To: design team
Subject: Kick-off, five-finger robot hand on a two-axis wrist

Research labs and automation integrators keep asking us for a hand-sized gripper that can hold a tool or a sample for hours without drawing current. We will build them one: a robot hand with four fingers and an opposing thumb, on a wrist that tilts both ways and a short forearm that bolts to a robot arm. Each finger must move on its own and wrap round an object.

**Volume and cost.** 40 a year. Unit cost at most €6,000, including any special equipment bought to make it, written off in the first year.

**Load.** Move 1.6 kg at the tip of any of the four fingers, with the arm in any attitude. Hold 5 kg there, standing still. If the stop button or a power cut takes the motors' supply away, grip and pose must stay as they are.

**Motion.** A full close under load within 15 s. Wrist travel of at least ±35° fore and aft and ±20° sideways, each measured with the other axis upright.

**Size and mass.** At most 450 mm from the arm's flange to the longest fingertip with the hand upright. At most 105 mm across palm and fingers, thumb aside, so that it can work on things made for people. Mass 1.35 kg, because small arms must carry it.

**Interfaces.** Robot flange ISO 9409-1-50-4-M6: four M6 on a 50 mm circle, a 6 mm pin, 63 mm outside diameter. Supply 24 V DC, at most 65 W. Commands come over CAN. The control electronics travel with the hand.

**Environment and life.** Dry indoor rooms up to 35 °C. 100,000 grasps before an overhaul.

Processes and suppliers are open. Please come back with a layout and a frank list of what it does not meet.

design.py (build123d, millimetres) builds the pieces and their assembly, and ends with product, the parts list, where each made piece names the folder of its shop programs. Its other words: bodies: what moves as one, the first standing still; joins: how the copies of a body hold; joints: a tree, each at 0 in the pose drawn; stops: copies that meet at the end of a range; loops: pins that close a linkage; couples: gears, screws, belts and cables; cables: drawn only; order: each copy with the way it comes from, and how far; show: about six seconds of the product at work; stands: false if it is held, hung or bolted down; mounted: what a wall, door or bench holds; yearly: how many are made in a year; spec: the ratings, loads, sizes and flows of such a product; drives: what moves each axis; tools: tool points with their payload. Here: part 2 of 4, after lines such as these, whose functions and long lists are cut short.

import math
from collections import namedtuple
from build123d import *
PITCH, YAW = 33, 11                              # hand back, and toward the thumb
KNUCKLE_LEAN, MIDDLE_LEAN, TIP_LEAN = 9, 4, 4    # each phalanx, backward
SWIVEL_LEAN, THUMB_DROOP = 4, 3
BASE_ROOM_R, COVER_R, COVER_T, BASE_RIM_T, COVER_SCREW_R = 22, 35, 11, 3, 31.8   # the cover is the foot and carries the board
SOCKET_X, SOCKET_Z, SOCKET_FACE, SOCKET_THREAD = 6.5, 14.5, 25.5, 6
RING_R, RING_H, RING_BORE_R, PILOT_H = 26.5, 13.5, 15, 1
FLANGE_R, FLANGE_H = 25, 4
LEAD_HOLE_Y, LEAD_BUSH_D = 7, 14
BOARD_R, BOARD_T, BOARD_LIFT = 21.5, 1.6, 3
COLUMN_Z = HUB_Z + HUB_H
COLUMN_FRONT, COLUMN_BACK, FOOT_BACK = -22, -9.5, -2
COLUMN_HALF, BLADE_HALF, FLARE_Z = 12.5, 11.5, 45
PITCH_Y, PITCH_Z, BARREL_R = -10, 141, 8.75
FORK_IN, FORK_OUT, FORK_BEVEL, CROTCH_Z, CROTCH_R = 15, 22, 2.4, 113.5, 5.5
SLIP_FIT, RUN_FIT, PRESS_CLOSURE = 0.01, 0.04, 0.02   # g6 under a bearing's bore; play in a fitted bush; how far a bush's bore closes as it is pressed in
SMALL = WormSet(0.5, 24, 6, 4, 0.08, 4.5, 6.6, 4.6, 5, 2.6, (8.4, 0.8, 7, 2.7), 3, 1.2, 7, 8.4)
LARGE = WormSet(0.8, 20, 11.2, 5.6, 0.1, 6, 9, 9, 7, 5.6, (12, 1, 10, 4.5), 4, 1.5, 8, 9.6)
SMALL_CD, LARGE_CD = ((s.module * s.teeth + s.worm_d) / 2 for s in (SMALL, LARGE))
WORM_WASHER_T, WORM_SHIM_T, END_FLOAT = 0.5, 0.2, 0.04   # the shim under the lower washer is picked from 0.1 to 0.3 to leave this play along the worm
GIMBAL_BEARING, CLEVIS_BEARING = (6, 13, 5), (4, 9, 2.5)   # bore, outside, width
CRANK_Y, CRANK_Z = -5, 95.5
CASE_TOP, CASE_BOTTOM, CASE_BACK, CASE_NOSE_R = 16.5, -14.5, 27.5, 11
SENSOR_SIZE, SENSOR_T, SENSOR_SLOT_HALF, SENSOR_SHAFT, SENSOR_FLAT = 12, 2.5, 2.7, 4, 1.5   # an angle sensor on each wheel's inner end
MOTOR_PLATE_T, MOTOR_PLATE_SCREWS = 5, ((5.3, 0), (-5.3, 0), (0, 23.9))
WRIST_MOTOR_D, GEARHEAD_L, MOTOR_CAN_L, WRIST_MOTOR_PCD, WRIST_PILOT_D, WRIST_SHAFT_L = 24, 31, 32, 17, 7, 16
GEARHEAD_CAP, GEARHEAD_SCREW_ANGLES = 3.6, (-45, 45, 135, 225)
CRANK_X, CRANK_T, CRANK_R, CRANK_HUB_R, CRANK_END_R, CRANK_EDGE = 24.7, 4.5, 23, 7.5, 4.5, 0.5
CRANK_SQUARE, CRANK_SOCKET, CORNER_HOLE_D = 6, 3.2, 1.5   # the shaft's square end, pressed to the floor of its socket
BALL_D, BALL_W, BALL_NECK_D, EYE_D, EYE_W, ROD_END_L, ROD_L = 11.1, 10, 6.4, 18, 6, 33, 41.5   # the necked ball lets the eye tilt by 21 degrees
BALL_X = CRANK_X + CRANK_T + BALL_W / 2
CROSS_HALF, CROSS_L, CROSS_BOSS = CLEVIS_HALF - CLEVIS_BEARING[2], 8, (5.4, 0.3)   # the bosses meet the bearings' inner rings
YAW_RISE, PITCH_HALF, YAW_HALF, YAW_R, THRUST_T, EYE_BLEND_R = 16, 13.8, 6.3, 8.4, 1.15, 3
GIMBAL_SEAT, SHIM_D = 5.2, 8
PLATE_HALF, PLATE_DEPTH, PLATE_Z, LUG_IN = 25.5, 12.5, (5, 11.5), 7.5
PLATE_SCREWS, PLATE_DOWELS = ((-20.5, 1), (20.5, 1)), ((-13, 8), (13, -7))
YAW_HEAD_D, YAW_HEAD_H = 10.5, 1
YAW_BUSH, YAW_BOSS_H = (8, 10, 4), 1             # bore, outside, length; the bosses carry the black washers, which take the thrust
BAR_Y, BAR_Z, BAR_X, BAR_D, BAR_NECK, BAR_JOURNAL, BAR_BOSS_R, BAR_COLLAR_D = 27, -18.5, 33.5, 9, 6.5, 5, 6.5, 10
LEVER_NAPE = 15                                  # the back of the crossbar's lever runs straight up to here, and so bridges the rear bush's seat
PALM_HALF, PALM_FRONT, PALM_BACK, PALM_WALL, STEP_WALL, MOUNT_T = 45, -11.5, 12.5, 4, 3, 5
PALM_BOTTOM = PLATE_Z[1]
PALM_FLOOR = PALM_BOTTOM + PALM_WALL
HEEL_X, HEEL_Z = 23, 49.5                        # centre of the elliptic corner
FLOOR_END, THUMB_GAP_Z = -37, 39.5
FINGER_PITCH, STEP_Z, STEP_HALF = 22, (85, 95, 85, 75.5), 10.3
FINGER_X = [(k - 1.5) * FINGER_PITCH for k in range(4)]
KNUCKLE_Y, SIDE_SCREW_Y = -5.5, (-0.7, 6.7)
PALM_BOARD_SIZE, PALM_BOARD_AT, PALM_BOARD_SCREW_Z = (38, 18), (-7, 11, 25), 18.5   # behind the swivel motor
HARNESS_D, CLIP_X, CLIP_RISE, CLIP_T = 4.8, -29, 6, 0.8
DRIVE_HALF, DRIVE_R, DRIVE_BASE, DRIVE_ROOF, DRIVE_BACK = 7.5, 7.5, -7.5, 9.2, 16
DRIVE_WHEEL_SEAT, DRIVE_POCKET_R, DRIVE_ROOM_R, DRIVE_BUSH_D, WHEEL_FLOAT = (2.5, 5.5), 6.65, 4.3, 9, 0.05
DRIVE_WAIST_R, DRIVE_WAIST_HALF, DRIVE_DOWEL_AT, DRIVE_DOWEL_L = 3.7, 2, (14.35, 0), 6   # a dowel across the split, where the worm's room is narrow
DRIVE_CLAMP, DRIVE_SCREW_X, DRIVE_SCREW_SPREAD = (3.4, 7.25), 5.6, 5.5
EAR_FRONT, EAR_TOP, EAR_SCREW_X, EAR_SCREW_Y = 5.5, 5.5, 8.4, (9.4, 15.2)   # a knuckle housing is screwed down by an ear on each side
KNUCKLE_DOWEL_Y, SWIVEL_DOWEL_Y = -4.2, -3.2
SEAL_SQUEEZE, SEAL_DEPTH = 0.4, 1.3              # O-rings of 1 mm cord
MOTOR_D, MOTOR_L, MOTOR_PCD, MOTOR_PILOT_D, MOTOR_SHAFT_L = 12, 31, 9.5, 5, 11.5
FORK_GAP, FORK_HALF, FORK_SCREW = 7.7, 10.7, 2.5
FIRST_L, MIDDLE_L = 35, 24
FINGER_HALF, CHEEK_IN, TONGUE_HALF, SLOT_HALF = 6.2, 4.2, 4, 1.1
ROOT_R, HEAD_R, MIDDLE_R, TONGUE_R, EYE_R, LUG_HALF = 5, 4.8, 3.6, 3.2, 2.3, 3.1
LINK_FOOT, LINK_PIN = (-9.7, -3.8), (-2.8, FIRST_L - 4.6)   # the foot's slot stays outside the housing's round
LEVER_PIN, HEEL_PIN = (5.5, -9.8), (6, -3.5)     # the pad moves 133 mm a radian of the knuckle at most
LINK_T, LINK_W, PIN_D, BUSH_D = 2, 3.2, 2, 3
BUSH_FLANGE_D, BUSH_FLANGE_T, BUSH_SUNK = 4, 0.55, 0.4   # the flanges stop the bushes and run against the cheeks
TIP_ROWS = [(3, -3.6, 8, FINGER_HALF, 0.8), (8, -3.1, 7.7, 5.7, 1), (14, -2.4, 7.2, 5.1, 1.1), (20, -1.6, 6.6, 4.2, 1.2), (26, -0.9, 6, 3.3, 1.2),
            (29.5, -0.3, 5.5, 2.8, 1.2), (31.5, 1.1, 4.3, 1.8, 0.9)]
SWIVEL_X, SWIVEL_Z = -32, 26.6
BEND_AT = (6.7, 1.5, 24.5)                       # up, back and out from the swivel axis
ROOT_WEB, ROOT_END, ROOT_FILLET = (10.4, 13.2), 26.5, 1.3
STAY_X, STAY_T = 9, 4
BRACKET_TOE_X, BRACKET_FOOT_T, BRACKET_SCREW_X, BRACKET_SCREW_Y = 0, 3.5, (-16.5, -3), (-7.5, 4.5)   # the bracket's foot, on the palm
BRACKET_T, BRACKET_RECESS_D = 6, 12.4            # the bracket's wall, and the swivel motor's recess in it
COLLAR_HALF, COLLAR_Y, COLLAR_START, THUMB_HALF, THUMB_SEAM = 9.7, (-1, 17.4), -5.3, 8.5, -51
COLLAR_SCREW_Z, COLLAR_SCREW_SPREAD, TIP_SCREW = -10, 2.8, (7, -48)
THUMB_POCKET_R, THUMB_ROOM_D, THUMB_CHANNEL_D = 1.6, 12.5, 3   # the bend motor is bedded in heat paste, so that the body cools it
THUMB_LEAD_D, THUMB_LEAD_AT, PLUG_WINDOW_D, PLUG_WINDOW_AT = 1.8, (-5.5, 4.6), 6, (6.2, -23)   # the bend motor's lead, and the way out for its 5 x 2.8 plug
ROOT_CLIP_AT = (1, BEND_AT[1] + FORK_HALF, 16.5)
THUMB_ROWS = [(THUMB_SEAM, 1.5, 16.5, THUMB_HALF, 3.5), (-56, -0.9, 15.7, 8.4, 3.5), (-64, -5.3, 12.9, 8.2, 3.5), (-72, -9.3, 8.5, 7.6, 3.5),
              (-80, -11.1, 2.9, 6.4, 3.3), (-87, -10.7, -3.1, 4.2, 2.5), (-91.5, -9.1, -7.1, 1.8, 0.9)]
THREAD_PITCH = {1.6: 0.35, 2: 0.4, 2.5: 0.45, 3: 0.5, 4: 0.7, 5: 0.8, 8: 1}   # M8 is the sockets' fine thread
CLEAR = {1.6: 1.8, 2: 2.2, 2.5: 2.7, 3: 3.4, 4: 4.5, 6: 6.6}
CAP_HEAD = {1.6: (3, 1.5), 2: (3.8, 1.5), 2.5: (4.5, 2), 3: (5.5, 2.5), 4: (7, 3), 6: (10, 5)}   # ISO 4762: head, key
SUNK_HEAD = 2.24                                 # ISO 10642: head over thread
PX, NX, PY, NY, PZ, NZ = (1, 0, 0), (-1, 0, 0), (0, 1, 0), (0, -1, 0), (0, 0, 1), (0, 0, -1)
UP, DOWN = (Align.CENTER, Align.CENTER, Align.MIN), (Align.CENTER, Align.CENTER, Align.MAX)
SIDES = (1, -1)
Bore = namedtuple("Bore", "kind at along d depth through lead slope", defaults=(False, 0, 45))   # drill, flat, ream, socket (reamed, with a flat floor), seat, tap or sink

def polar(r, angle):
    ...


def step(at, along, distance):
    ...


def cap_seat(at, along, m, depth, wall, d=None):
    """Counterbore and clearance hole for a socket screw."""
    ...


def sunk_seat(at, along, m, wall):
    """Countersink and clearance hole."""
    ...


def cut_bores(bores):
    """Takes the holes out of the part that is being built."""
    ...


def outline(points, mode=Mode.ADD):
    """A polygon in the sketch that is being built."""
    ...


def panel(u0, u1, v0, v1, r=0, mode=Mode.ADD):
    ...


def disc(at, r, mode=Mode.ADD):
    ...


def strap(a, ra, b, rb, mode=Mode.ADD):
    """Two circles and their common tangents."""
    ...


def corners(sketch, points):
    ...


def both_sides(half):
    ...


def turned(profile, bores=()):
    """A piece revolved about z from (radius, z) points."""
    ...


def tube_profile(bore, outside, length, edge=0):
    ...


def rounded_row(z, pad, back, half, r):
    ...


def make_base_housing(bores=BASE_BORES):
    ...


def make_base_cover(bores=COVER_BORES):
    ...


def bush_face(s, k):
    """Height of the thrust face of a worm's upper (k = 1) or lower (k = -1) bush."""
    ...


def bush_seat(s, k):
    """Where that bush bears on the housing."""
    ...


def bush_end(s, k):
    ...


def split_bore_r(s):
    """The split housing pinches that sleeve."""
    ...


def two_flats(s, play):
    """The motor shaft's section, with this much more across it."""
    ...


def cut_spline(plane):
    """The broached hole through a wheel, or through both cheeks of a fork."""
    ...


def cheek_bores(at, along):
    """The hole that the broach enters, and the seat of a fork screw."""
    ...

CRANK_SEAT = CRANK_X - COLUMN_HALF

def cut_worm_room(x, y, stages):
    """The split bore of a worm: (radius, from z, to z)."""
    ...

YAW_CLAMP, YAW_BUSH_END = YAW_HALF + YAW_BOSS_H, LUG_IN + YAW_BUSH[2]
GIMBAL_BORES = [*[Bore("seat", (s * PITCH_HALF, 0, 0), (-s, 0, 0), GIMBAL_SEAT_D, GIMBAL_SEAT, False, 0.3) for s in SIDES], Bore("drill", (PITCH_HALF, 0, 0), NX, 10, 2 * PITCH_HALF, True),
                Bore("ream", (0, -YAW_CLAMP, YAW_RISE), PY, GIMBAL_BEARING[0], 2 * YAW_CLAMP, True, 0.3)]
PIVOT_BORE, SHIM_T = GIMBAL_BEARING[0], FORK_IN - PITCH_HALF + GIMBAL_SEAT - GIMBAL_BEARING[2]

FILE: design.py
SHIM_PROFILE = tube_profile(PIVOT_BORE + 0.1, SHIM_D, SHIM_T)
PITCH_SPACER_PROFILE = tube_profile(PIVOT_BORE + 0.1, SHIM_D, 2 * (PITCH_HALF - GIMBAL_SEAT))
PITCH_SHAFT_L = 2 * FORK_OUT - 0.2
PIVOT_D = PIVOT_BORE - SLIP_FIT
PITCH_SHAFT_PROFILE = tube_profile(0, PIVOT_D, PITCH_SHAFT_L, 0.3)
PITCH_SHAFT_BORES = [Bore("tap", (0, 0, 0), PZ, 4, 8), Bore("tap", (0, 0, PITCH_SHAFT_L), NZ, 4, 8)]
YAW_END, YAW_JOURNAL_R = YAW_BUSH_END + 0.2, (YAW_BUSH[0] - RUN_FIT - PRESS_CLOSURE) / 2   # the head and the rear washer stand clear of the bushes
YAW_SHOULDER, YAW_PIN_L = YAW_HEAD_H + YAW_END - YAW_CLAMP, YAW_HEAD_H + 2 * YAW_END - 0.3
YAW_PIN_PROFILE = [(0, 0), (YAW_HEAD_D / 2 - 0.3, 0), (YAW_HEAD_D / 2, 0.3), (YAW_HEAD_D / 2, YAW_HEAD_H), (YAW_JOURNAL_R, YAW_HEAD_H), (YAW_JOURNAL_R, YAW_SHOULDER - 0.2),
                   (YAW_JOURNAL_R - 0.2, YAW_SHOULDER), (PIVOT_D / 2, YAW_SHOULDER), (PIVOT_D / 2, YAW_PIN_L - 0.4), (PIVOT_D / 2 - 0.4, YAW_PIN_L), (0, YAW_PIN_L)]
YAW_SPACER_PROFILE = tube_profile(PIVOT_BORE, 2 * YAW_JOURNAL_R, YAW_END - YAW_CLAMP, 0.2)
YAW_BUSH_PROFILE = tube_profile(YAW_BUSH[0], YAW_BUSH[1] + 0.03, YAW_BUSH[2], 0.3)
YAW_PIN_BORES = [Bore("tap", (0, 0, YAW_PIN_L), NZ, 3, 6.5)]
PLATE_CBORE, PLATE_EDGE_R = 4.2, 2
PALM_PLATE_BORES = [Bore("flat", (0, -PLATE_DEPTH, 0), PY, YAW_HEAD_D + 0.2, PLATE_DEPTH - YAW_BUSH_END),
                    Bore("seat", (0, -YAW_BUSH_END, 0), PY, YAW_BUSH[1], 2 * YAW_BUSH_END), Bore("flat", (0, BAR_Y, 0), NY, YAW_BUSH[0] + 0.4, BAR_Y - YAW_BUSH_END + 0.5),
                    Bore("ream", (YAW_R, BAR_Y, BAR_Z), NX, BAR_D, 2 * YAW_R, True, 0.3),
                    *[b for p in PLATE_SCREWS for b in cap_seat((*p, PLATE_Z[0]), PZ, 2.5, PLATE_CBORE, PLATE_Z[1] - PLATE_Z[0])],
                    *[Bore("ream", (*p, PLATE_Z[1]), NZ, PIN_D, 3.5) for p in PLATE_DOWELS]]   # dowels


def make_gimbal_block(bores=GIMBAL_BORES):
    with BuildPart() as block:
        Cylinder(BARREL_R, 2 * PITCH_HALF, rotation=(0, 90, 0))
        with BuildSketch(Plane.XZ):
            disc((0, YAW_RISE), YAW_R)
            panel(-YAW_R, YAW_R, 0, YAW_RISE)
        extrude(amount=YAW_HALF, both=True)
        with BuildPart():   # blends from the barrel into the sides of the eye
            with BuildSketch(Plane.XZ):
                panel(-YAW_R - EYE_BLEND_R, YAW_R + EYE_BLEND_R, 0, BARREL_R + EYE_BLEND_R)
                for s in SIDES:
                    disc((s * (YAW_R + EYE_BLEND_R), BARREL_R + EYE_BLEND_R), EYE_BLEND_R, Mode.SUBTRACT)
            revolve(axis=Axis.X)
            Box(2 * PITCH_HALF, 2 * YAW_HALF, YAW_RISE, align=UP, mode=Mode.INTERSECT)
        with Locations((0, 0, YAW_RISE)):
            Cylinder(SHIM_D / 2, 2 * YAW_CLAMP, rotation=(90, 0, 0))
        cut_bores(bores)
    return block.part


def make_palm_plate(bores=PALM_PLATE_BORES):
    under, top = PLATE_Z
    with BuildPart() as plate:
        with BuildSketch(Plane.XY.offset(under)):
            RectangleRounded(2 * PLATE_HALF, 2 * PLATE_DEPTH, 3.5)
        extrude(amount=top - under)
        with BuildSketch(Plane.XZ):   # eased lower edges
            panel(-PLATE_HALF, PLATE_HALF, under, 2 * top, PLATE_EDGE_R)
        extrude(amount=PLATE_DEPTH, both=True, mode=Mode.INTERSECT)
        with BuildSketch(Plane.XZ.offset(LUG_IN)):   # front lug
            Circle(YAW_R)
            panel(-YAW_R, YAW_R, 0, under)
        extrude(amount=PLATE_DEPTH - LUG_IN)
        with BuildSketch(Plane.YZ) as lever:   # the rear lug runs on as the lever for the crossbar
            nape = (LEVER_NAPE, top)
            outline([(LUG_IN, top), (LUG_IN, -YAW_R), *[step((BAR_Y, BAR_Z), polar(1, a), BAR_BOSS_R) for a in (235, 33)], nape])
            fillet(corners(lever, [nape]), 3)
            disc((BAR_Y, BAR_Z), BAR_BOSS_R)
        extrude(amount=YAW_R, both=True)
        with BuildSketch(Plane.XY.offset(under)):   # room for the yaw barrel
            RectangleRounded(2 * YAW_R + 4, 2 * LUG_IN, 3.1)
        extrude(amount=YAW_R + 0.6 - under, mode=Mode.SUBTRACT)
        cut_bores(bores)
    return plate.part


# ================================================================ palm
BUSH_RECESS, MOTOR_CBORE = 2.3, 2.8
DRIVE_SCREW_AT = [(s * DRIVE_SCREW_X, SMALL_CD + k * DRIVE_SCREW_SPREAD) for k in (-1, 1) for s in SIDES]
EAR_SCREW_AT, KNUCKLE_DOWEL_AT = [(s * EAR_SCREW_X, y) for y in EAR_SCREW_Y for s in SIDES], [(s * DRIVE_SCREW_X, KNUCKLE_DOWEL_Y) for s in SIDES]
SWIVEL_DOWEL_AT = [(s * DRIVE_SCREW_X, SWIVEL_DOWEL_Y) for s in SIDES]
MOTOR_SCREW_AT = {True: [(s * MOTOR_PCD / 2, SMALL_CD) for s in SIDES], False: [(0, SMALL_CD + s * MOTOR_PCD / 2) for s in SIDES]}
MOTOR_Y = KNUCKLE_Y + SMALL_CD
SIDE_SCREW_AT = [(PALM_HALF, y, STEP_Z[3] - 2) for y in SIDE_SCREW_Y]
CLIP_SCREW_AT = (CLIP_X, PALM_BACK, PALM_BOTTOM + PALM_WALL / 2)
PALM_BOARD_SCREW_AT = [(PALM_BOARD_AT[0] - x, PALM_BOARD_SCREW_Z - PALM_BOARD_AT[2]) for x in (SWIVEL_X - DRIVE_BASE + MOUNT_T / 2, STAY_X)]
FLOOR_SCREW_AT = [*[(x, y) for x in BRACKET_SCREW_X for y in BRACKET_SCREW_Y], (STAY_X, MOTOR_Y)]


def mount_bores(x, y, z, finger, wall=MOUNT_T):
    """Holes in a wall that carries a drive on top and its motor below. The worm's lower bush and the motor's pilot sit in one stepped bore; a finger's dowels only clock its drive."""
    fixing = [Bore("drill", (x + u, y + v, z), NZ, CLEAR[1.6], wall, True) for u, v in DRIVE_SCREW_AT]
    if finger:
        fixing = [*[Bore("tap", (x + u, y + v, z), NZ, 2, 3.5) for u, v in EAR_SCREW_AT],
                  *[Bore("drill", (x + u, y + v, z), NZ, PIN_D + 0.1, MOUNT_T, True, 0.2) for u, v in KNUCKLE_DOWEL_AT]]
    return [Bore("socket", (x, y + SMALL_CD, z), NZ, SMALL.bush[2], BUSH_RECESS), Bore("ream", (x, y + SMALL_CD, z), NZ, MOTOR_PILOT_D, MOUNT_T, True),
            *[b for u, v in MOTOR_SCREW_AT[finger] for b in cap_seat((x + u, y + v, z), NZ, 1.6, MOTOR_CBORE, MOUNT_T)], *fixing]


PALM_BORES = [*[b for x, z in zip(FINGER_X, STEP_Z) for b in mount_bores(x, KNUCKLE_Y, z, True)],
              *[Bore("tap", p, NX, 2, 4.3) for p in SIDE_SCREW_AT],
              Bore("tap", CLIP_SCREW_AT, NY, 2, 4),
              *[Bore("tap", (*p, PALM_BOTTOM), PZ, 2.5, PALM_WALL, True) for p in PLATE_SCREWS],
              *[Bore("ream", (*p, PALM_BOTTOM), PZ, PIN_D + 0.03, PALM_WALL, True) for p in PLATE_DOWELS],
              *[b for p in FLOOR_SCREW_AT for b in sunk_seat((*p, PALM_BOTTOM), PZ, 2, PALM_WALL)]]


def palm_wall(side, top):
    """Outside or inside of the frame, less by these walls."""
    risers = [FINGER_X[1] - STEP_HALF, FINGER_X[1] + STEP_HALF, FINGER_X[2] + STEP_HALF]
    if side:
        risers = [risers[0] + STEP_WALL, risers[1] - STEP_WALL, risers[2] - STEP_WALL]
    xs = [side - PALM_HALF, *risers, PALM_HALF - side]
    steps = [(x, z - top) for k, z in enumerate(STEP_Z) for x in xs[k:k + 2]]
    with BuildSketch(Plane.XZ.offset(-PALM_BACK)) as wall:
        outline([(xs[0], PALM_BOTTOM + side), *steps, (xs[-1], HEEL_Z), (HEEL_X, HEEL_Z), (HEEL_X, PALM_BOTTOM + side)])
        with BuildLine():
            heel = EllipticalCenterArc((HEEL_X, HEEL_Z), PALM_HALF - HEEL_X - side, HEEL_Z - PALM_BOTTOM - side, start_angle=270, arc_size=90)
            Polyline(heel @ 1, (HEEL_X, HEEL_Z), heel @ 0)
        make_face()
    return wall.sketch


def make_palm_frame(bores=PALM_BORES):
    depth = PALM_BACK - PALM_FRONT
    with BuildPart() as frame:
        extrude(palm_wall(0, 0), depth, dir=NY)
        extrude(palm_wall(PALM_WALL, MOUNT_T), depth, dir=NY, mode=Mode.SUBTRACT)
        with BuildSketch(Plane.XZ):   # opening for the thumb
            outline([(-PALM_HALF, THUMB_GAP_Z + 1), (-PALM_HALF + PALM_WALL, THUMB_GAP_Z), (FLOOR_END, THUMB_GAP_Z), (FLOOR_END, PALM_FLOOR - 1), (FLOOR_END + 4, PALM_BOTTOM), (-PALM_HALF, PALM_BOTTOM)])
        extrude(amount=PALM_BACK, both=True, mode=Mode.SUBTRACT)
        cut_bores(bores)
    return frame.part


def make_palm_board():
    with BuildPart() as board:
        with BuildSketch():
            Rectangle(*PALM_BOARD_SIZE)
        extrude(amount=BOARD_T)
        cut_bores([Bore("drill", (*p, 0), PZ, CLEAR[2], BOARD_T) for p in PALM_BOARD_SCREW_AT])
    return board.part


# ================================================================ finger and thumb drive
DRIVE_BORE_END = bush_end(SMALL, 1) + 0.15
# The bushes' seats, the waist, the room above and below it, and an undercut at the blind end
DRIVE_WORM_ROOM = [(split_bore_r(SMALL), DRIVE_BASE, DRIVE_BORE_END), (DRIVE_WAIST_R, bush_seat(SMALL, -1), bush_seat(SMALL, 1)),
                   *[(DRIVE_ROOM_R, *sorted((k * DRIVE_WAIST_HALF, bush_seat(SMALL, k)))) for k in SIDES], (split_bore_r(SMALL) + 0.1, DRIVE_BORE_END - 1, DRIVE_BORE_END)]
DRIVE_BUSH_PROFILE = tube_profile(SMALL.axle, DRIVE_BUSH_D + 0.03, DRIVE_WHEEL_SEAT[1] - DRIVE_WHEEL_SEAT[0], 0.2)
CLAMP_RECESS, KNUCKLE_DOWEL_DEPTH, ROOF_HALF = 2, 2.5, EAR_SCREW_X - 2.1
STOP_LEAN = KNUCKLE_LEAN + math.degrees(math.asin((HEAD_R - ROOT_R) / FIRST_L))   # the back edge of the open finger's fork


def drive_half_bores(s, finger):
    out, back, face = (s, 0, 0), (-s, 0, 0), s * DRIVE_HALF
    clamp = Bore("drill", (0, *DRIVE_CLAMP), out, CLEAR[1.6], DRIVE_HALF, True) if s > 0 else Bore("tap", (0, *DRIVE_CLAMP), out, 1.6, 5.1)
    dowel = Bore("ream", (0, *DRIVE_DOWEL_AT), out, PIN_D + 0.02 * (s > 0), DRIVE_DOWEL_L / 2 + 0.6, False, 0.2)
    fixing = [*[Bore("tap", (x, y, DRIVE_BASE), PZ, 1.6, 2.7) for x, y in DRIVE_SCREW_AT if x * s > 0],   # the bend drive leaves the dowel holes empty
              *[Bore("ream", (x, y, DRIVE_BASE), PZ, PIN_D, KNUCKLE_DOWEL_DEPTH + 0.5, False, 0.2) for x, y in SWIVEL_DOWEL_AT if x * s > 0]]
    if finger:
        fixing = [Bore("drill", (s * SLOT_HALF, *LINK_FOOT), out, PIN_D + 0.05, LUG_HALF - SLOT_HALF, True),
                  *[Bore("drill", (x, y, DRIVE_BASE), PZ, CLEAR[2], EAR_TOP - DRIVE_BASE, True) for x, y in EAR_SCREW_AT if x * s > 0],
                  *[Bore("ream", (x, y, DRIVE_BASE), PZ, PIN_D, KNUCKLE_DOWEL_DEPTH + 0.5, False, 0.2) for x, y in KNUCKLE_DOWEL_AT if x * s > 0]]
    return [Bore("flat", (0, 0, 0), out, 2 * DRIVE_POCKET_R, DRIVE_WHEEL_SEAT[0]),
            Bore("seat", (s * DRIVE_WHEEL_SEAT[0], 0, 0), out, DRIVE_BUSH_D, DRIVE_WHEEL_SEAT[1] - DRIVE_WHEEL_SEAT[0], False, 0.3),
            Bore("drill", (0, 0, 0), out, SMALL.axle + 0.3, DRIVE_HALF, True), Bore("flat", (face, 0, 0), back, SMALL.axle + 2 - SEAL_SQUEEZE, SEAL_DEPTH), clamp, dowel, *fixing]


def make_drive_half(s, finger, bores=None, room=DRIVE_WORM_ROOM):
    """One half of a worm housing, split along the worm. A finger's has a lug for the link, and an ear whose front stops the opening finger."""
    foot, heel = (PALM_FRONT - KNUCKLE_Y if finger else -5), PALM_BACK - KNUCKLE_Y
    with BuildPart() as half:
        with BuildSketch(Plane.YZ):
            outline([(0, DRIVE_BASE), (DRIVE_BACK, DRIVE_BASE), (DRIVE_BACK, DRIVE_ROOF), (1.5, DRIVE_ROOF), polar(DRIVE_R, 115), (0, 0)])
            Circle(DRIVE_BACK - 0.01, mode=Mode.INTERSECT)   # the thumb's root swings past this corner
            panel(foot, DRIVE_BACK - 0.01, DRIVE_BASE, 0)
            Circle(DRIVE_R)
            if finger:
                strap(LINK_FOOT, EYE_R + 0.4, (-3, -1.5), 4.5)
            panel(-2 * DRIVE_R, DRIVE_BACK, DRIVE_BASE - 2, DRIVE_BASE, mode=Mode.SUBTRACT)
        extrude(amount=DRIVE_HALF)
        if s > 0:
            with BuildSketch(Plane.YZ.offset(DRIVE_HALF - CLAMP_RECESS)):   # recess for the clamp screw
                strap(DRIVE_CLAMP, 1.7, (DRIVE_CLAMP[0], 2 * DRIVE_ROOF), 1.7)
            extrude(amount=CLAMP_RECESS, mode=Mode.SUBTRACT)
        if finger:
            lean = math.radians(STOP_LEAN)
            stop = [(EAR_FRONT, (EAR_FRONT * math.cos(lean) - ROOT_R) / math.sin(lean)), ((ROOT_R + EAR_TOP * math.sin(lean)) / math.cos(lean), EAR_TOP)]
            with BuildSketch(Plane.YZ):
                outline([(EAR_FRONT, DRIVE_BASE), *stop, (heel, EAR_TOP), (heel, DRIVE_BASE)])
            extrude(amount=STEP_HALF)
            with BuildSketch(Plane.YZ.offset(ROOF_HALF)):   # room for the screws' heads
                strap((DRIVE_CLAMP[0], EAR_TOP + 1.7), 1.7, (heel, EAR_TOP + 1.7), 1.7)
                panel(DRIVE_CLAMP[0] - 1.7, heel, EAR_TOP + 1.7, 2 * DRIVE_ROOF)
            extrude(amount=DRIVE_HALF, mode=Mode.SUBTRACT)
            for x, depth, r in ((0, SLOT_HALF, EYE_R + 0.6), (LUG_HALF, DRIVE_HALF, EYE_R + 0.3)):   # slot for the link; room for its screw
                with BuildSketch(Plane.YZ.offset(x)):
                    panel(-2 * DRIVE_R, 0, DRIVE_BASE, 4)
                    Circle(DRIVE_R, mode=Mode.SUBTRACT)
                    panel(foot, 0, DRIVE_BASE, 0, mode=Mode.SUBTRACT)
                    disc(LINK_FOOT, r)
                extrude(amount=depth, mode=Mode.SUBTRACT)
        cut_worm_room(0, SMALL_CD, room)
        if s < 0:
            mirror(about=Plane.YZ, mode=Mode.REPLACE)
        cut_bores(drive_half_bores(s, finger) if bores is None else bores)
    return half.part


# ================================================================ finger
FIRST_WEB, MIDDLE_WEB = (2.5, 11, 17.5), (1.9, 4.5, 9.5)   # face, from z, to z
MIDDLE_SHOULDER, MIDDLE_FORK = 5.7, MIDDLE_L - 7
PIN_OVER = 0.02                                  # the pins are pressed in until they are flush
RUN_D = PIN_D + PIN_OVER + RUN_FIT
PIN_BUSH_R = (RUN_D + PRESS_CLOSURE) / 2
TONGUE_BORES = [Bore("ream", (TONGUE_HALF, 0, 0), NX, BUSH_D, 2 * TONGUE_HALF, True), *[Bore("flat", (s * TONGUE_HALF, 0, 0), (-s, 0, 0), BUSH_FLANGE_D + 0.2, BUSH_SUNK) for s in SIDES],
                *[Bore("sink", (s * (TONGUE_HALF - BUSH_SUNK), 0, 0), (-s, 0, 0), BUSH_D + 0.4, 0) for s in SIDES]]
FIRST_BORES = [*[b for s in SIDES for b in cheek_bores((s * FORK_HALF, 0, 0), (-s, 0, 0))],
               *[Bore("ream", (FINGER_HALF, *p), NX, PIN_D, 2 * FINGER_HALF, True, 0.2) for p in ((0, FIRST_L), LINK_PIN)]]
MIDDLE_BORES = [*TONGUE_BORES, Bore("ream", (TONGUE_HALF, *LEVER_PIN), NX, PIN_D, 2 * TONGUE_HALF, True, 0.2), Bore("ream", (FINGER_HALF, 0, MIDDLE_L), NX, PIN_D, 2 * FINGER_HALF, True, 0.2)]
TIP_BORES = [*TONGUE_BORES, Bore("ream", (TONGUE_HALF, *HEEL_PIN), NX, PIN_D, 2 * TONGUE_HALF, True, 0.2)]
BUSH_FACE, BUSH_L, TIGHT_R = TONGUE_HALF - BUSH_SUNK + BUSH_FLANGE_T, 2.9, BUSH_D / 2 + 0.01
BUSH_PROFILE = [(PIN_BUSH_R, 0), (BUSH_FLANGE_D / 2 - 0.15, 0), (BUSH_FLANGE_D / 2, 0.15), (BUSH_FLANGE_D / 2, BUSH_FLANGE_T), (TIGHT_R, BUSH_FLANGE_T), (TIGHT_R, BUSH_L - 0.15),
                (TIGHT_R - 0.15, BUSH_L), (PIN_BUSH_R, BUSH_L)]
LINK_SLEEVE_PROFILE = tube_profile(PIN_D + 0.05, 2 * TIGHT_R, 2 * SLOT_HALF, 0.15)   # clamped between the housing's lugs
SPACER_L = BUSH_FACE - LINK_T / 2                # the spacer is pressed into the tip link up to its shoulder, and turns on the pin

LINK_SPACER_PROFILE = [(PIN_BUSH_R, 0), (TIGHT_R + 0.25, 0), (TIGHT_R + 0.25, SPACER_L), (TIGHT_R, SPACER_L), (TIGHT_R, SPACER_L + LINK_T), (TIGHT_R - 0.06, SPACER_L + LINK_T + 0.3),
                       (TIGHT_R - 0.06, 2 * BUSH_FACE), (PIN_BUSH_R, 2 * BUSH_FACE)]


def make_first_phalanx(bores=FIRST_BORES, splined=True):
    top = FIRST_L + HEAD_R
    with BuildPart() as phalanx:
        with BuildSketch(Plane.XZ) as front:
            bends = [(FORK_HALF, 9.5), (FINGER_HALF, 19), (CHEEK_IN, 18), (FORK_GAP, 9.8)]
            for s in SIDES:
                outline([(s * u, v) for u, v in [(FORK_HALF, -ROOT_R), *bends[:2], (FINGER_HALF, top), (CHEEK_IN, top), *bends[2:], (FORK_GAP, -ROOT_R)]])
            fillet(corners(front, both_sides(bends)), 4)
        extrude(amount=ROOT_R, both=True)
        with BuildSketch(Plane.XZ.offset(-FIRST_WEB[0])):   # web across the back
            outline(both_sides([(FORK_GAP + 1, FIRST_WEB[1]), (CHEEK_IN + 1.7, FIRST_WEB[2])]))
        extrude(amount=FIRST_WEB[0] - ROOT_R)
        with BuildSketch(Plane.YZ):
            strap((0, 0), ROOT_R, (0, FIRST_L), HEAD_R)
        extrude(amount=FORK_HALF, both=True, mode=Mode.INTERSECT)
        if splined:
            cut_spline(Plane.YZ)
        cut_bores(bores)
    return phalanx.part


def make_middle_phalanx(bores=MIDDLE_BORES):
    with BuildPart() as phalanx:
        with BuildSketch(Plane.YZ):
            strap((0, 0), TONGUE_R, (0, MIDDLE_SHOULDER + 1), TONGUE_R)
            strap((0, 0), EYE_R, LEVER_PIN, EYE_R)
            disc((-4.4, 3), 2.1, Mode.SUBTRACT)   # the spacers come here as the finger curls
        extrude(amount=TONGUE_HALF, both=True)
        with BuildSketch(Plane.YZ):
            panel(-MIDDLE_R, MIDDLE_R, MIDDLE_SHOULDER, MIDDLE_L)
            disc((0, MIDDLE_L), MIDDLE_R)
        extrude(amount=FINGER_HALF, both=True)
        with BuildSketch(Plane.XZ):
            panel(-CHEEK_IN, CHEEK_IN, MIDDLE_FORK, 2 * MIDDLE_L, 1.6)
            panel(-SLOT_HALF, SLOT_HALF, MIDDLE_WEB[2], MIDDLE_L, SLOT_HALF - 0.05)
            panel(-SLOT_HALF, SLOT_HALF, -MIDDLE_L, MIDDLE_WEB[1], SLOT_HALF - 0.05)
        extrude(amount=FORK_HALF, both=True, mode=Mode.SUBTRACT)
        with BuildSketch(Plane.XZ.offset(-MIDDLE_WEB[0])):   # way for the second link
            panel(-SLOT_HALF, SLOT_HALF, 0, MIDDLE_FORK)
        extrude(amount=FINGER_HALF, mode=Mode.SUBTRACT)
        cut_bores(bores)
    return phalanx.part


def make_fingertip(bores=TIP_BORES):
    with BuildPart() as tip:
        loft([rounded_row(*row) for row in TIP_ROWS])
        with BuildSketch(Plane.YZ):   # heel behind the joint
            outline([(MIDDLE_R + 1.2, -1.5), (TIP_ROWS[0][2] - 1, -1.5), (TIP_ROWS[0][2] - 1, TIP_ROWS[0][0]), (MIDDLE_R - 1, TIP_ROWS[0][0])])
        extrude(amount=FINGER_HALF, both=True)
        with BuildSketch(Plane.YZ):
            Circle(MIDDLE_R + 0.4)
        extrude(amount=FORK_HALF, both=True, mode=Mode.SUBTRACT)
        with BuildSketch(Plane.YZ):   # tongue
            strap((0, 0), TONGUE_R, HEEL_PIN, EYE_R)
            outline([(-TONGUE_R, 0), HEEL_PIN, (TIP_ROWS[0][2] - 0.1, HEEL_PIN[1]), (TIP_ROWS[0][2] - 0.6, 5), (-TONGUE_R, 5)])
        extrude(amount=TONGUE_HALF, both=True)
        with BuildSketch(Plane.XZ):
            panel(-SLOT_HALF, SLOT_HALF, -MIDDLE_L, 2.8, SLOT_HALF - 0.05)
        extrude(amount=FORK_HALF, both=True, mode=Mode.SUBTRACT)
        cut_bores(bores)
    return tip.part


FIRST_IN_DRIVE = Rot(-KNUCKLE_LEAN, 0, 0)
MIDDLE_IN_DRIVE = FIRST_IN_DRIVE * Pos(0, 0, FIRST_L) * Rot(-MIDDLE_LEAN, 0, 0)
TIP_IN_DRIVE = MIDDLE_IN_DRIVE * Pos(0, 0, MIDDLE_L) * Rot(-TIP_LEAN, 0, 0)


def point(place, *xyz):
    return (place * Pos(*xyz)).position


def way(place, along):
    return point(place, *along) - place.position


Link = namedtuple("Link", "start end bow eye bore")
KNUCKLE_LINK = Link(Vector(0, *LINK_FOOT), point(MIDDLE_IN_DRIVE, 0, *LEVER_PIN), (11, 4), EYE_R + 0.3, 2 * TIGHT_R + RUN_FIT)
TIP_LINK = Link(point(FIRST_IN_DRIVE, 0, *LINK_PIN), point(TIP_IN_DRIVE, 0, *HEEL_PIN), (9, 3.8), EYE_R, BUSH_D)


def link_bores(link):
    return [Bore("ream", (0, 0, LINK_T), NZ, link.bore, LINK_T, True), Bore("ream", ((link.end - link.start).length, 0, LINK_T), NZ, RUN_D, LINK_T, True)]


def make_link(link, bores=None):
    """A bowed bar that passes in front of one joint and pushes behind the next."""
    end = ((link.end - link.start).length, 0)
    with BuildPart() as bar:
        with BuildSketch():
            with BuildLine():
                straight = Line(end, link.bow)
                TangentArc(link.bow, (0, 0), tangent=straight % 1)
            trace(line_width=LINK_W)
            disc((0, 0), link.eye)
            disc(end, EYE_R)
        extrude(amount=LINK_T, dir=PZ)
        cut_bores(link_bores(link) if bores is None else bores)
    return bar.part


# ================================================================ thumb
ROOT_BORES = [*[b for s in SIDES for b in cheek_bores((s * FORK_HALF, 0, 0), (-s, 0, 0))],
              *[b for s in SIDES for b in cheek_bores((BEND_AT[0], BEND_AT[1] + s * FORK_HALF, BEND_AT[2]), (0, -s, 0))],
              Bore("tap", ROOT_CLIP_AT, NY, 2, FORK_HALF - FORK_GAP, True)]
MOUNT_UNDER = DRIVE_BASE - MOUNT_T
BRACKET_FOOT, BRACKET_UNDER = PALM_FLOOR - SWIVEL_Z, DRIVE_BASE - BRACKET_T
BRACKET_BORES = [*mount_bores(0, 0, DRIVE_BASE, False, BRACKET_T), Bore("flat", (0, SMALL_CD, BRACKET_UNDER), PZ, BRACKET_RECESS_D, BRACKET_T - MOUNT_T),
                 *[Bore("drill", (*p, DRIVE_BASE), NZ, PIN_D + 0.1, BRACKET_T, True, 0.2) for p in SWIVEL_DOWEL_AT],
                 *[Bore("tap", (BRACKET_FOOT, y - KNUCKLE_Y, SWIVEL_X - x), PX, 2, BRACKET_FOOT_T, True) for x, y in FLOOR_SCREW_AT[:4]],
                 Bore("tap", (PALM_BOARD_SCREW_Z - SWIVEL_Z, DRIVE_BACK + 0.5, DRIVE_BASE - MOUNT_T / 2), NY, 2, 4.1)]
COLLAR_SCREW_AT = [(s, SMALL_CD + k * COLLAR_SCREW_SPREAD) for s in SIDES for k in SIDES]
THUMB_PLATE_BORES = [*mount_bores(0, 0, DRIVE_BASE, False), *[Bore("tap", (s * DRIVE_HALF, y, COLLAR_SCREW_Z), (-s, 0, 0), 2, 4.6) for s, y in COLLAR_SCREW_AT]]
STAY_BORES = [Bore("ream", (0, 0, STAY_T / 2), NZ, MOTOR_D + 0.1, STAY_T, True, 0.3), Bore("tap", (BRACKET_FOOT, 0, 0), PX, 2, -BRACKET_FOOT - MOTOR_D / 2 + 0.2, True),
              Bore("tap", (PALM_BOARD_SCREW_Z - SWIVEL_Z, DRIVE_R, 0), NY, 2, 4.1)]
THUMB_PLATE_HALF = DRIVE_BACK - SMALL_CD
SPIGOT_HALF, SPIGOT_H, SPIGOT_L = 6.5, 10, 7
ROOT_BEVEL = 2.5
# z, pad, back, half width, corner radius: the collar, its taper and the shaft
BODY_ROWS = [*[(z, *COLLAR_Y, COLLAR_HALF, 2.5) for z in (COLLAR_START, MOUNT_UNDER - 2.5)], (MOUNT_UNDER - 7, *THUMB_ROWS[0][1:]), THUMB_ROWS[0]]
THUMB_BODY_BORES = [*[b for s, y in COLLAR_SCREW_AT for b in sunk_seat((s * COLLAR_HALF, y, COLLAR_SCREW_Z), (-s, 0, 0), 2, 3)], *sunk_seat((THUMB_HALF, *TIP_SCREW), NX, 2, 3),
                    # The motor's room, the channel for its lead, and room for the drive's screw heads and corners
                    Bore("flat", (0, SMALL_CD, MOUNT_UNDER), NZ, THUMB_ROOM_D, MOTOR_L + 1.5), Bore("drill", (*THUMB_LEAD_AT, THUMB_SEAM), PZ, THUMB_CHANNEL_D, PLUG_WINDOW_AT[1] - THUMB_SEAM),
                    Bore("flat", (-THUMB_HALF, *PLUG_WINDOW_AT), PX, PLUG_WINDOW_D, THUMB_HALF - 2),
                    *[Bore("flat", (*p, MOUNT_UNDER), NZ, 3.3, 0.9) for p in DRIVE_SCREW_AT],
                    *[Bore("flat", (s * (DRIVE_HALF - 0.2), DRIVE_BACK - 0.2, COLLAR_START), NZ, CORNER_HOLE_D, COLLAR_START - DRIVE_BASE + 0.2) for s in SIDES]]


def make_thumb_root(bores=ROOT_BORES, splined=True):
    """Two forks back to back, square to each other: one on the swivel drive, one on the bend drive."""
    up, back, out = BEND_AT
    with BuildPart() as root:
        with BuildSketch(Plane.YZ):
            strap((0, 0), ROOT_R, (back, ROOT_WEB[0]), 7)
            panel(-2 * FORK_HALF, 2 * FORK_HALF, ROOT_WEB[0], 2 * out, mode=Mode.SUBTRACT)
            outline([(u + back, v) for u, v in both_sides([(7, ROOT_WEB[0]), (FORK_HALF - 1.5, ROOT_WEB[0]), (FORK_HALF, ROOT_WEB[0] + 1.5), (FORK_HALF, 2 * out)])])
        extrude(amount=up + ROOT_R, both=True)
        with BuildSketch(Plane.XZ):
            outline([(-FORK_HALF, -ROOT_R), (FORK_HALF, -ROOT_R), (FORK_HALF, out), (up, out), step((up, out), polar(1, 100), ROOT_R), (-FORK_HALF, ROOT_END)])
            strap((FORK_HALF - ROOT_R, ROOT_WEB[1]), ROOT_R, (up, out), ROOT_R)
            panel(-FORK_GAP, FORK_GAP, -2 * ROOT_R, ROOT_WEB[0], ROOT_FILLET, Mode.SUBTRACT)
        extrude(amount=2 * FORK_HALF, both=True, mode=Mode.INTERSECT)
        with BuildSketch(Plane.YZ.offset(up - DRIVE_BACK - 0.3)):   # pocket for the bend drive
            panel(back - FORK_GAP, back + FORK_GAP, ROOT_WEB[1], 2 * out, 2.6)
        extrude(amount=2 * DRIVE_BACK, mode=Mode.SUBTRACT)
        with BuildSketch():   # bevels along the underside
            for s in SIDES:
                outline([(-FORK_HALF, back + s * (FORK_HALF - ROOT_BEVEL)), (-FORK_HALF, back + s * FORK_HALF), (ROOT_BEVEL - FORK_HALF, back + s * FORK_HALF)])
        extrude(amount=2 * out, mode=Mode.SUBTRACT)
        if splined:
            cut_spline(Plane.YZ)
            cut_spline(Plane((up, back, out), x_dir=PZ, z_dir=PY))
        cut_bores(bores)
    return root.part


def make_thumb_bracket(bores=BRACKET_BORES):
    with BuildPart() as bracket:
        with BuildSketch(Plane.XY.offset(BRACKET_UNDER)) as face:
            panel(BRACKET_FOOT, DRIVE_HALF, -5, DRIVE_BACK + 0.5)
            fillet(face.vertices().group_by(Axis.X)[-1], 0.8)
        extrude(amount=BRACKET_T)
        with BuildSketch(Plane.XY.offset(MOUNT_UNDER)):   # the foot runs on under the motor
            panel(BRACKET_FOOT, BRACKET_FOOT + BRACKET_FOOT_T, -5, BRACKET_SCREW_Y[1] - KNUCKLE_Y + 3)
        extrude(amount=SWIVEL_X - BRACKET_TOE_X - MOUNT_UNDER)
        cut_bores(bores)
    return bracket.part


def make_thumb_motor_plate(bores=THUMB_PLATE_BORES):
    with BuildPart() as plate:
        with BuildSketch(Plane.XY.offset(MOUNT_UNDER)):
            panel(-DRIVE_HALF, DRIVE_HALF, SMALL_CD - THUMB_PLATE_HALF, DRIVE_BACK, THUMB_POCKET_R)
        extrude(amount=MOUNT_T)
        cut_bores(bores)
    return plate.part


def make_motor_stay(bores=STAY_BORES):
    with BuildPart() as stay:
        with BuildSketch():
            Circle(DRIVE_R)
            panel(BRACKET_FOOT, 0, -DRIVE_R, DRIVE_R)
        extrude(amount=STAY_T / 2, both=True)
        cut_bores(bores)
    return stay.part


def make_thumb_body(bores=THUMB_BODY_BORES):
    with BuildPart() as body:
        loft([rounded_row(*row) for row in BODY_ROWS], ruled=True)
        with BuildSketch(Plane.XY.offset(MOUNT_UNDER)):   # the motor plate bears on the floor of this pocket
            panel(-DRIVE_HALF - 0.05, DRIVE_HALF + 0.05, SMALL_CD - THUMB_PLATE_HALF - 0.2, DRIVE_BACK + 0.2, THUMB_POCKET_R)
        extrude(amount=-MOUNT_UNDER, mode=Mode.SUBTRACT)
        with BuildSketch(Plane.XY.offset(DRIVE_BASE - 0.2)):   # open over the wheel's housing
            panel(-DRIVE_HALF - 0.25, DRIVE_HALF + 0.25, -DRIVE_R, DRIVE_BACK + 0.2, THUMB_POCKET_R)
        extrude(amount=-DRIVE_BASE, mode=Mode.SUBTRACT)
        with BuildSketch(Plane.XY.offset(THUMB_SEAM)):
            panel(-SPIGOT_HALF - 0.1, SPIGOT_HALF + 0.1, SMALL_CD - SPIGOT_H / 2 - 0.1, SMALL_CD + SPIGOT_H / 2 + 0.1, 2)
        extrude(amount=SPIGOT_L - 0.4, mode=Mode.SUBTRACT)
        cut_bores(bores)
    return body.part


def make_thumb_tip():
    with BuildPart() as tip:
        loft([rounded_row(*row) for row in THUMB_ROWS])
        with BuildSketch(Plane.XY.offset(THUMB_SEAM)):   # spigot
            panel(-SPIGOT_HALF, SPIGOT_HALF, SMALL_CD - SPIGOT_H / 2, SMALL_CD + SPIGOT_H / 2, 2)
        extrude(amount=SPIGOT_L - 0.8)
        cut_bores([Bore("flat", (SPIGOT_HALF, *TIP_SCREW), NX, 3, 5)])
    return tip.part


# ================================================================ bought parts
def make_screw(m, length, head, key, top):
    """head: (radius, z) points of its outside; key: across the flats of a socket that starts at top."""
    with BuildPart() as screw:
        add(turned([(0, -length), (m / 2 - 0.12 * m, -length), (m / 2, 0.12 * m - length), *head, (0, top)]))
        with BuildSketch(Plane.XY.offset(top)):
            RegularPolygon(key / 2, 6, major_radius=False)
        extrude(amount=-0.45 * m, mode=Mode.SUBTRACT)
    return screw.part


def make_cap_screw(m, length):
    r, key = CAP_HEAD[m][0] / 2, CAP_HEAD[m][1]
    return make_screw(m, length, [(m / 2, 0), (r, 0), (r, 0.9 * m), (r - 0.08 * m, m)], key, m)


def make_sunk_screw(m, length):
    r = SUNK_HEAD * m / 2
    return make_screw(m, length, [(m / 2, m / 2 - r), (r, 0)], 0.65 * m, 0)


def make_round_screw(m, length, d, high):
    return make_screw(m, length, [(m / 2, 0), (d / 2, 0), (d / 2, 0.25 * high), (0.42 * d, 0.7 * high), (0.3 * d, high)], 0.65 * m, high)


def make_low_screw():
    return make_screw(5, 14, [(2.5, 0), (4.5, 0), (4.5, 1.2), (4.2, 1.5)], 3, 1.5)


def make_crank_screw():
    return make_screw(3, 6, [(1.5, 0), (2.75, 0), (2.75, 1.8), (2.55, 2)], 2, 2)


def make_thin_screw():
    return make_screw(1.6, 7, [(0.8, 0), (1.5, 0), (1.5, 0.4), (1.4, 0.5)], 0.9, 0.5)


TRUNNION_L, TRUNNION_THREAD = CLEVIS_BEARING[2], 3


def make_trunnion():
    r = CLEVIS_BEARING[0] / 2
    return make_screw(3, TRUNNION_L + TRUNNION_THREAD, [(1.5, -TRUNNION_L), (r, -TRUNNION_L), (r, 0), (2.7, 0), (2.7, 0.8), (2.4, 1.1)], 2, 1.1)


def make_nut():
    with BuildPart() as nut:
        with BuildSketch():
            RegularPolygon(2, 6, major_radius=False)
            Circle(1, mode=Mode.SUBTRACT)
        extrude(amount=1.6)
    return nut.part


def make_rings(bore, outside, width):
    """Inner and outer ring of a ball bearing."""
    wall = outside - bore
    return turned(tube_profile(bore, bore + 0.31 * wall, width)), turned(tube_profile(bore + 0.38 * wall, outside, width, 0.06 * width))


def make_o_ring(bore):
    with BuildPart() as ring:
        Torus(bore / 2 + 0.5, 0.5)
    return ring.part


def make_motor_shaft(s, length):
    with BuildPart() as shaft:
        with BuildSketch(Plane.XY.offset(-3)):
            two_flats(s, -0.02)
        extrude(amount=length + 3)
        add(turned([(0, -3), (s.shaft, -3), (s.shaft, length - s.shaft / 2 - 0.3), (s.shaft / 2 - 0.3, length), (0, length)]), mode=Mode.INTERSECT)
        with Locations((0, 0, -3)):
            Cylinder(s.shaft / 2 + 0.6, 1, align=UP)
    return shaft.part


def motor_face(s, pcd, m, depth):
    return [Bore("flat", (0, 0, 3), NZ, s.shaft + 0.05, 5), Bore("flat", (0, 0, -1.95), NZ, s.shaft + 1.3, 1.1), *[Bore("flat", (0, k * pcd / 2, 0), NZ, m, depth) for k in SIDES]]


def make_finger_motor():
    r, pilot = MOTOR_D / 2, (MOTOR_PILOT_D - SLIP_FIT) / 2
    seams = [p for z in (-MOTOR_L + 4, -13) for p in ((r, z - 0.08), (r - 0.05, z), (r, z + 0.08))]
    return turned([(0, -MOTOR_L), (r - 0.3, -MOTOR_L), (r, 0.3 - MOTOR_L), *seams, (r, 0), (pilot, 0), (pilot, 1), (0, 1)], motor_face(SMALL, MOTOR_PCD, 1.6, 3))


def make_wrist_gearhead():
    r = WRIST_MOTOR_D / 2
    with BuildPart() as head:
        add(turned([(0, -GEARHEAD_L), (r, -GEARHEAD_L), (r, -GEARHEAD_CAP - 0.2), (r - 0.2, -GEARHEAD_CAP), (r - 1, -GEARHEAD_CAP), (r - 1, -5.2), (0, -5.2)]))
        cut_bores([Bore("flat", (*polar(r, a), 4.5 - GEARHEAD_L), (*polar(-1, a), 0), 3.6, 0.8) for a in GEARHEAD_SCREW_ANGLES])
    return head.part


def make_gearhead_cap():
    r, pilot = WRIST_MOTOR_D / 2, (WRIST_PILOT_D - SLIP_FIT) / 2
    return turned([(0, -5.2), (r - 1, -5.2), (r - 1, -GEARHEAD_CAP), (r, -GEARHEAD_CAP), (r, -0.4), (r - 0.4, 0), (pilot, 0), (pilot, 2.5), (0, 2.5)],
                  motor_face(LARGE, WRIST_MOTOR_PCD, 3, 5))


def make_gearhead_screw():
    with BuildPart() as screw:
        Cylinder(1.8, 0.7, align=UP)
        with Locations((0, 0, 0.7)):
            Box(2.2, 0.5, 0.8, mode=Mode.SUBTRACT)
            Box(0.5, 2.2, 0.8, mode=Mode.SUBTRACT)
    return screw.part


def make_wrist_motor():
    r, end = WRIST_MOTOR_D / 2, -GEARHEAD_L - MOTOR_CAN_L
    with BuildPart() as motor:
        add(turned([(0, end), (r - 0.4, end), (r, end + 0.4), (r, end + 2.3), (r - 0.2, end + 2.5), (r, end + 2.7), (r, -GEARHEAD_L - 2.4), (r - 0.6, -GEARHEAD_L - 1.8),
                    (r, -GEARHEAD_L - 1.6), (r, -GEARHEAD_L), (0, -GEARHEAD_L)]))
        for z, count, start, wide, high in ((-GEARHEAD_L - 4.5, 4, 20, 2.4, 1.2), (end + 0.5, 6, 30, 1.6, 1.4)):   # the can's stakes, and the end cap's notches
            with Locations((0, 0, z)), PolarLocations(r, count, start):
                Box(1, wide, high, mode=Mode.SUBTRACT)
    return motor.part


def make_rod_end():
    """Its ball is at the origin and its M5 shank points along +z. It needs no lock nut: the crank pin in its eye keeps it from turning."""
    crests = [14.8 + k * THREAD_PITCH[5] for k in range(9)]   # the bare turns of the thread, as rings
    with BuildPart() as end:
        with BuildSketch(Plane.YZ):
            strap((0, 0), EYE_D / 2, (0, 11.5), 3.2)
        extrude(amount=EYE_W / 2, both=True)
        fillet(end.edges().filter_by(lambda e: abs(e.center().X) > 1), 1.2)
        add(turned([(0, EYE_D / 2), (2.5, EYE_D / 2), *[p for z in crests for p in ((2.5, z + 0.1), (2.1, z + 0.4), (2.5, z + 0.7))], (2.5, ROD_END_L), (0, ROD_END_L)]))
        Sphere(BALL_D / 2 + 0.03, mode=Mode.SUBTRACT)
    return end.part


def make_ball():
    with BuildPart() as ball:
        Sphere(BALL_D / 2)
        Box(BALL_D + 1, BALL_D + 1, BALL_W, mode=Mode.INTERSECT)
        Cylinder(BALL_NECK_D / 2, BALL_W)
        Cylinder(2.5, BALL_W, mode=Mode.SUBTRACT)
    return ball.part


def make_sensor():
    """Case and rotor of a hollow-shaft potentiometer."""
    with BuildPart() as case:
        Box(SENSOR_SIZE, SENSOR_SIZE, SENSOR_T, align=DOWN)
        Cylinder(3.02, SENSOR_T, align=DOWN, mode=Mode.SUBTRACT)
        with Locations((0, 0, -SENSOR_T / 2)):
            Cylinder(4.52, 1.04, mode=Mode.SUBTRACT)
    with BuildPart() as rotor:
        Cylinder(3, SENSOR_T, align=DOWN)
        with Locations((0, 0, -SENSOR_T / 2)):
            Cylinder(4.5, 1)
        with BuildSketch():
            Circle(SENSOR_SHAFT / 2)
            panel(-SENSOR_SHAFT, SENSOR_SHAFT, SENSOR_FLAT, SENSOR_SHAFT, mode=Mode.SUBTRACT)
        extrude(amount=-SENSOR_T, mode=Mode.SUBTRACT)
    return case.part, rotor.part


def make_socket():
    """M8 panel connector, IEC 61076-2-104."""
    return turned([(0, -SOCKET_THREAD), (4, -SOCKET_THREAD), (4, 0), (5.2, 0), (5.2, 3), (4, 3), (4, 9), (3, 9), (3, 3), (0, 3)])


def make_lead_bush():
    """Lines the hole in the flange; its six barbed fingers catch underneath."""
    inside, r, under = LEAD_BUSH_D / 2 - 0.9, LEAD_BUSH_D / 2 - 0.03, -FLANGE_H - 0.05
    with BuildPart() as bush:
        add(turned([(inside, under - 1.5), (r - 0.4, under - 1.5), (r + 0.4, under), (r, under), (r, 0), (r + 1, 0), (r + 0.8, 0.8), (inside + 0.5, 0.8), (inside, 0.3)]))
        with PolarLocations(r, 6):
            Box(4, 1.5, 2 * FLANGE_H, align=DOWN, mode=Mode.SUBTRACT)
    return bush.part


def make_plug():
    """A mated pair with its latch."""
    with BuildPart() as plug:
        Box(5, 4.5, 11)
        with Locations((0, 2.6, 1)):
            Box(2.5, 1, 7)
    return plug.part


def make_clip(d):
    """A P-clip for a bundle of this diameter; its screw is at the origin, along y."""
    ring = (d / 2 + CLIP_T, CLIP_RISE)
    with BuildPart() as clip:
        with BuildSketch(Plane.YZ):
            panel(0, CLIP_T, -2, CLIP_RISE)
            disc(ring, d / 2 + CLIP_T - 0.05)
            disc(ring, d / 2, Mode.SUBTRACT)
        extrude(amount=2.2, both=True)
        cut_bores([Bore("drill", (0, 0, 0), PY, CLEAR[2], CLIP_T)])
    return clip.part


def make_tie(width, depth, r, bundle=None):
    """A cable tie round this section, and round a bundle that lies against it; its head and cut tail point toward -x."""
    def loop(over, mode):
        RectangleRounded(width + 2 * over, depth + 2 * over, r + over, mode=mode)
        if bundle:
            for s in SIDES:
                strap((s * (width / 2 - 1), depth / 2 - 1), 0.9 + over, bundle, HARNESS_D / 2 + 0.6 + over, mode)

    with BuildPart() as tie:
        with BuildSketch():
            loop(0.8, Mode.ADD)
            panel(-width / 2 - 3.5, -width / 2 - 0.2, -1.7, 1.7, 0.4)
            panel(-width / 2 - 7, -width / 2 - 1, -0.4, 0.4)
            loop(0, Mode.SUBTRACT)
        extrude(amount=1.25, both=True)
    return tie.part


# ================================================================ where everything stands
def facing(at, along):
    """A place whose +z points along that way."""
    return Plane(at, z_dir=along).location


def shaft_place(s=1):
    """Lays a turned piece's z along +x or -x."""
    return Rot(0, 90 * s, 0)


BASE = Pos(0, 0, COVER_T)
COLUMN = BASE * Pos(0, 0, COLUMN_Z)
WRIST = COLUMN * Pos(0, CRANK_Y, CRANK_Z)
PITCH_AXIS = COLUMN * Pos(0, PITCH_Y, PITCH_Z)
GIMBAL = PITCH_AXIS * Rot(-PITCH, 0, 0)
HAND = GIMBAL * Pos(0, 0, YAW_RISE) * Rot(0, -YAW, 0)
BOARD = BASE * Pos(0, 0, PILOT_H + BOARD_LIFT)


def wrist_linkage(s):
    """Crank angle, and the places of ball, clevis and cross, that put one rod between crank and crossbar.
    A cross has its lead-in toward the bar, and its plain face under the screw's head."""
    top, hub = point(HAND, s * BAR_X, BAR_Y, BAR_Z), point(WRIST, s * BALL_X, 0, 0)
    reach = top - hub
    flat = math.hypot(reach.Y, reach.Z)
    angle = math.degrees(math.atan2(reach.Z, reach.Y) - math.acos((reach.length ** 2 + CRANK_R ** 2 - ROD_L ** 2) / (2 * CRANK_R * flat)))
    ball = hub + Vector(0, *polar(CRANK_R, angle))
    rod, bar = (top - ball).normalized(), way(HAND, PX)
    across = rod.cross(bar).normalized()
    return angle, Plane(ball, across.cross(rod), rod).location, Plane(top, across.cross(rod), rod).location, Plane(top, -s * bar, bar.cross(across)).location


CRANK_ANGLES, ROD_ENDS, CLEVISES, CROSSES = zip(*[wrist_linkage(s) for s in SIDES])
WRIST_WHEELS = [WRIST * Pos(s * COLUMN_HALF, 0, 0) * Rot(a, 0, 0) * shaft_place(s) for s, a in zip(SIDES, CRANK_ANGLES)]
CRANKS = [wheel * Pos(0, 0, CRANK_SEAT) for wheel in WRIST_WHEELS]
CRANK_PINS = [crank * Pos(0, CRANK_R, CRANK_T) for crank in CRANKS]
WRIST_WORMS = [WRIST * Pos(s * COLUMN_HALF, LARGE_CD, 0) * Rot(0, 0, -LARGE.teeth * a) for s, a in zip(SIDES, CRANK_ANGLES)]
WRIST_MOTORS = [WRIST * Pos(s * COLUMN_HALF, LARGE_CD, CASE_BOTTOM - MOTOR_PLATE_T) for s in SIDES]

KNUCKLES = [HAND * Pos(x, KNUCKLE_Y, z - DRIVE_BASE) for x, z in zip(FINGER_X, STEP_Z)]
FIRSTS, MIDDLES, TIPS = ([knuckle * place for knuckle in KNUCKLES] for place in (FIRST_IN_DRIVE, MIDDLE_IN_DRIVE, TIP_IN_DRIVE))
SWIVEL = HAND * Pos(SWIVEL_X, KNUCKLE_Y, SWIVEL_Z) * Rot(0, -90, 0)
ROOT = SWIVEL * Rot(-SWIVEL_LEAN, 0, 0)
BEND = ROOT * Plane(BEND_AT, x_dir=NY, z_dir=NZ).location * Rot(THUMB_DROOP, 0, 0)
DRIVES = [*KNUCKLES, SWIVEL, BEND]
WHEEL_ANGLES = [-KNUCKLE_LEAN] * 4 + [-SWIVEL_LEAN, -THUMB_DROOP]
WHEELS = [drive * Rot(a, 0, 0) * shaft_place() for drive, a in zip(DRIVES, WHEEL_ANGLES)]
WORMS = [drive * Pos(0, SMALL_CD, 0) * Rot(0, 0, -SMALL.teeth * a) for drive, a in zip(DRIVES, WHEEL_ANGLES)]
MOTORS = [drive * Pos(0, SMALL_CD, MOUNT_UNDER) * Rot(0, 0, 90 * (k < 4)) for k, drive in enumerate(DRIVES)]


def link_place(knuckle, link):
    return knuckle * Plane(link.start - Vector(LINK_T / 2, 0, 0), x_dir=link.end - link.start, z_dir=PX).location


def across(place, at, x):
    """On a finger's pin, starting at x."""
    return place * Pos(x, *at) * shaft_place()


def worm_bushes(s, worm):
    return [worm * facing((0, 0, bush_face(s, k)), (0, 0, k)) for k in SIDES]


def worm_washers(s, worm):
    return [worm * facing((0, 0, k * (s.seat + END_FLOAT / 2)), (0, 0, k)) for k in SIDES]


GIMBAL_FACES = [*[GIMBAL * facing((s * PITCH_HALF, 0, 0), (s, 0, 0)) for s in SIDES], *[GIMBAL * facing((0, s * YAW_HALF, YAW_RISE), (0, s, 0)) for s in SIDES]]
GIMBAL_BEARINGS = [face * Pos(0, 0, -GIMBAL_SEAT) for face in GIMBAL_FACES[:2]]
CLEVIS_BEARINGS = [clevis * facing((0, s * CROSS_HALF, 0), (0, s, 0)) for clevis in CLEVISES for s in SIDES]

# The harness's way from the palm, round the wrist and into the base
PALM_BOARD = HAND * Plane(PALM_BOARD_AT, x_dir=NX, z_dir=PY).location
CLIP, ROOT_CLIP = HAND * Pos(CLIP_SCREW_AT), ROOT * Plane(ROOT_CLIP_AT, x_dir=NZ, z_dir=PX).location
PALM_TIE = HAND * Plane((-38.5, 17, 14), x_dir=NY, z_dir=(1, 0, 1)).location
LEAD_PLUG = BASE * facing((-53, 8, 192.5), (1, 0, 0.9))
LOOP = [point(BASE, *p) for p in ((-56, 7, 178), (-63, 7, 160), (-69.5, 7, 131), (-63.5, 6, 102), (-53, 2, 85), (-25, -8, 78))]
TIES = [facing(LOOP[k], LOOP[k - 1] - LOOP[k + 1]) for k in (1, 3)] + [facing(LOOP[5], (-1, 0.2, 0.6))]
COLUMN_TIE, TIED_AT = COLUMN * Pos(0, (COLUMN_BACK - FLANGE_R) / 2, 11.5), (-4, 10.8)

if __name__ == "__main__":
    gimbal_inner, gimbal_outer = make_rings(*GIMBAL_BEARING)
    sensor_case, sensor_rotor = make_sensor()
    clevis_inner, clevis_outer = make_rings(*CLEVIS_BEARING)

    def each(piece, places):
        return [place * piece for place in places]

    def dowel(length, over=PIN_OVER):
        return turned(tube_profile(0, PIN_D + over, length, 0.2))

    assembly = Compound(children=[
        BASE * make_base_housing(),  # Base housing-1
        BASE * facing((-SOCKET_X, SOCKET_FACE, SOCKET_Z), PY) * make_socket(),  # Supply socket-1

        BASE * facing((SOCKET_X, SOCKET_FACE, SOCKET_Z), PY) * make_socket(),  # Bus socket-1
        BASE * make_base_cover(),  # Base cover-1
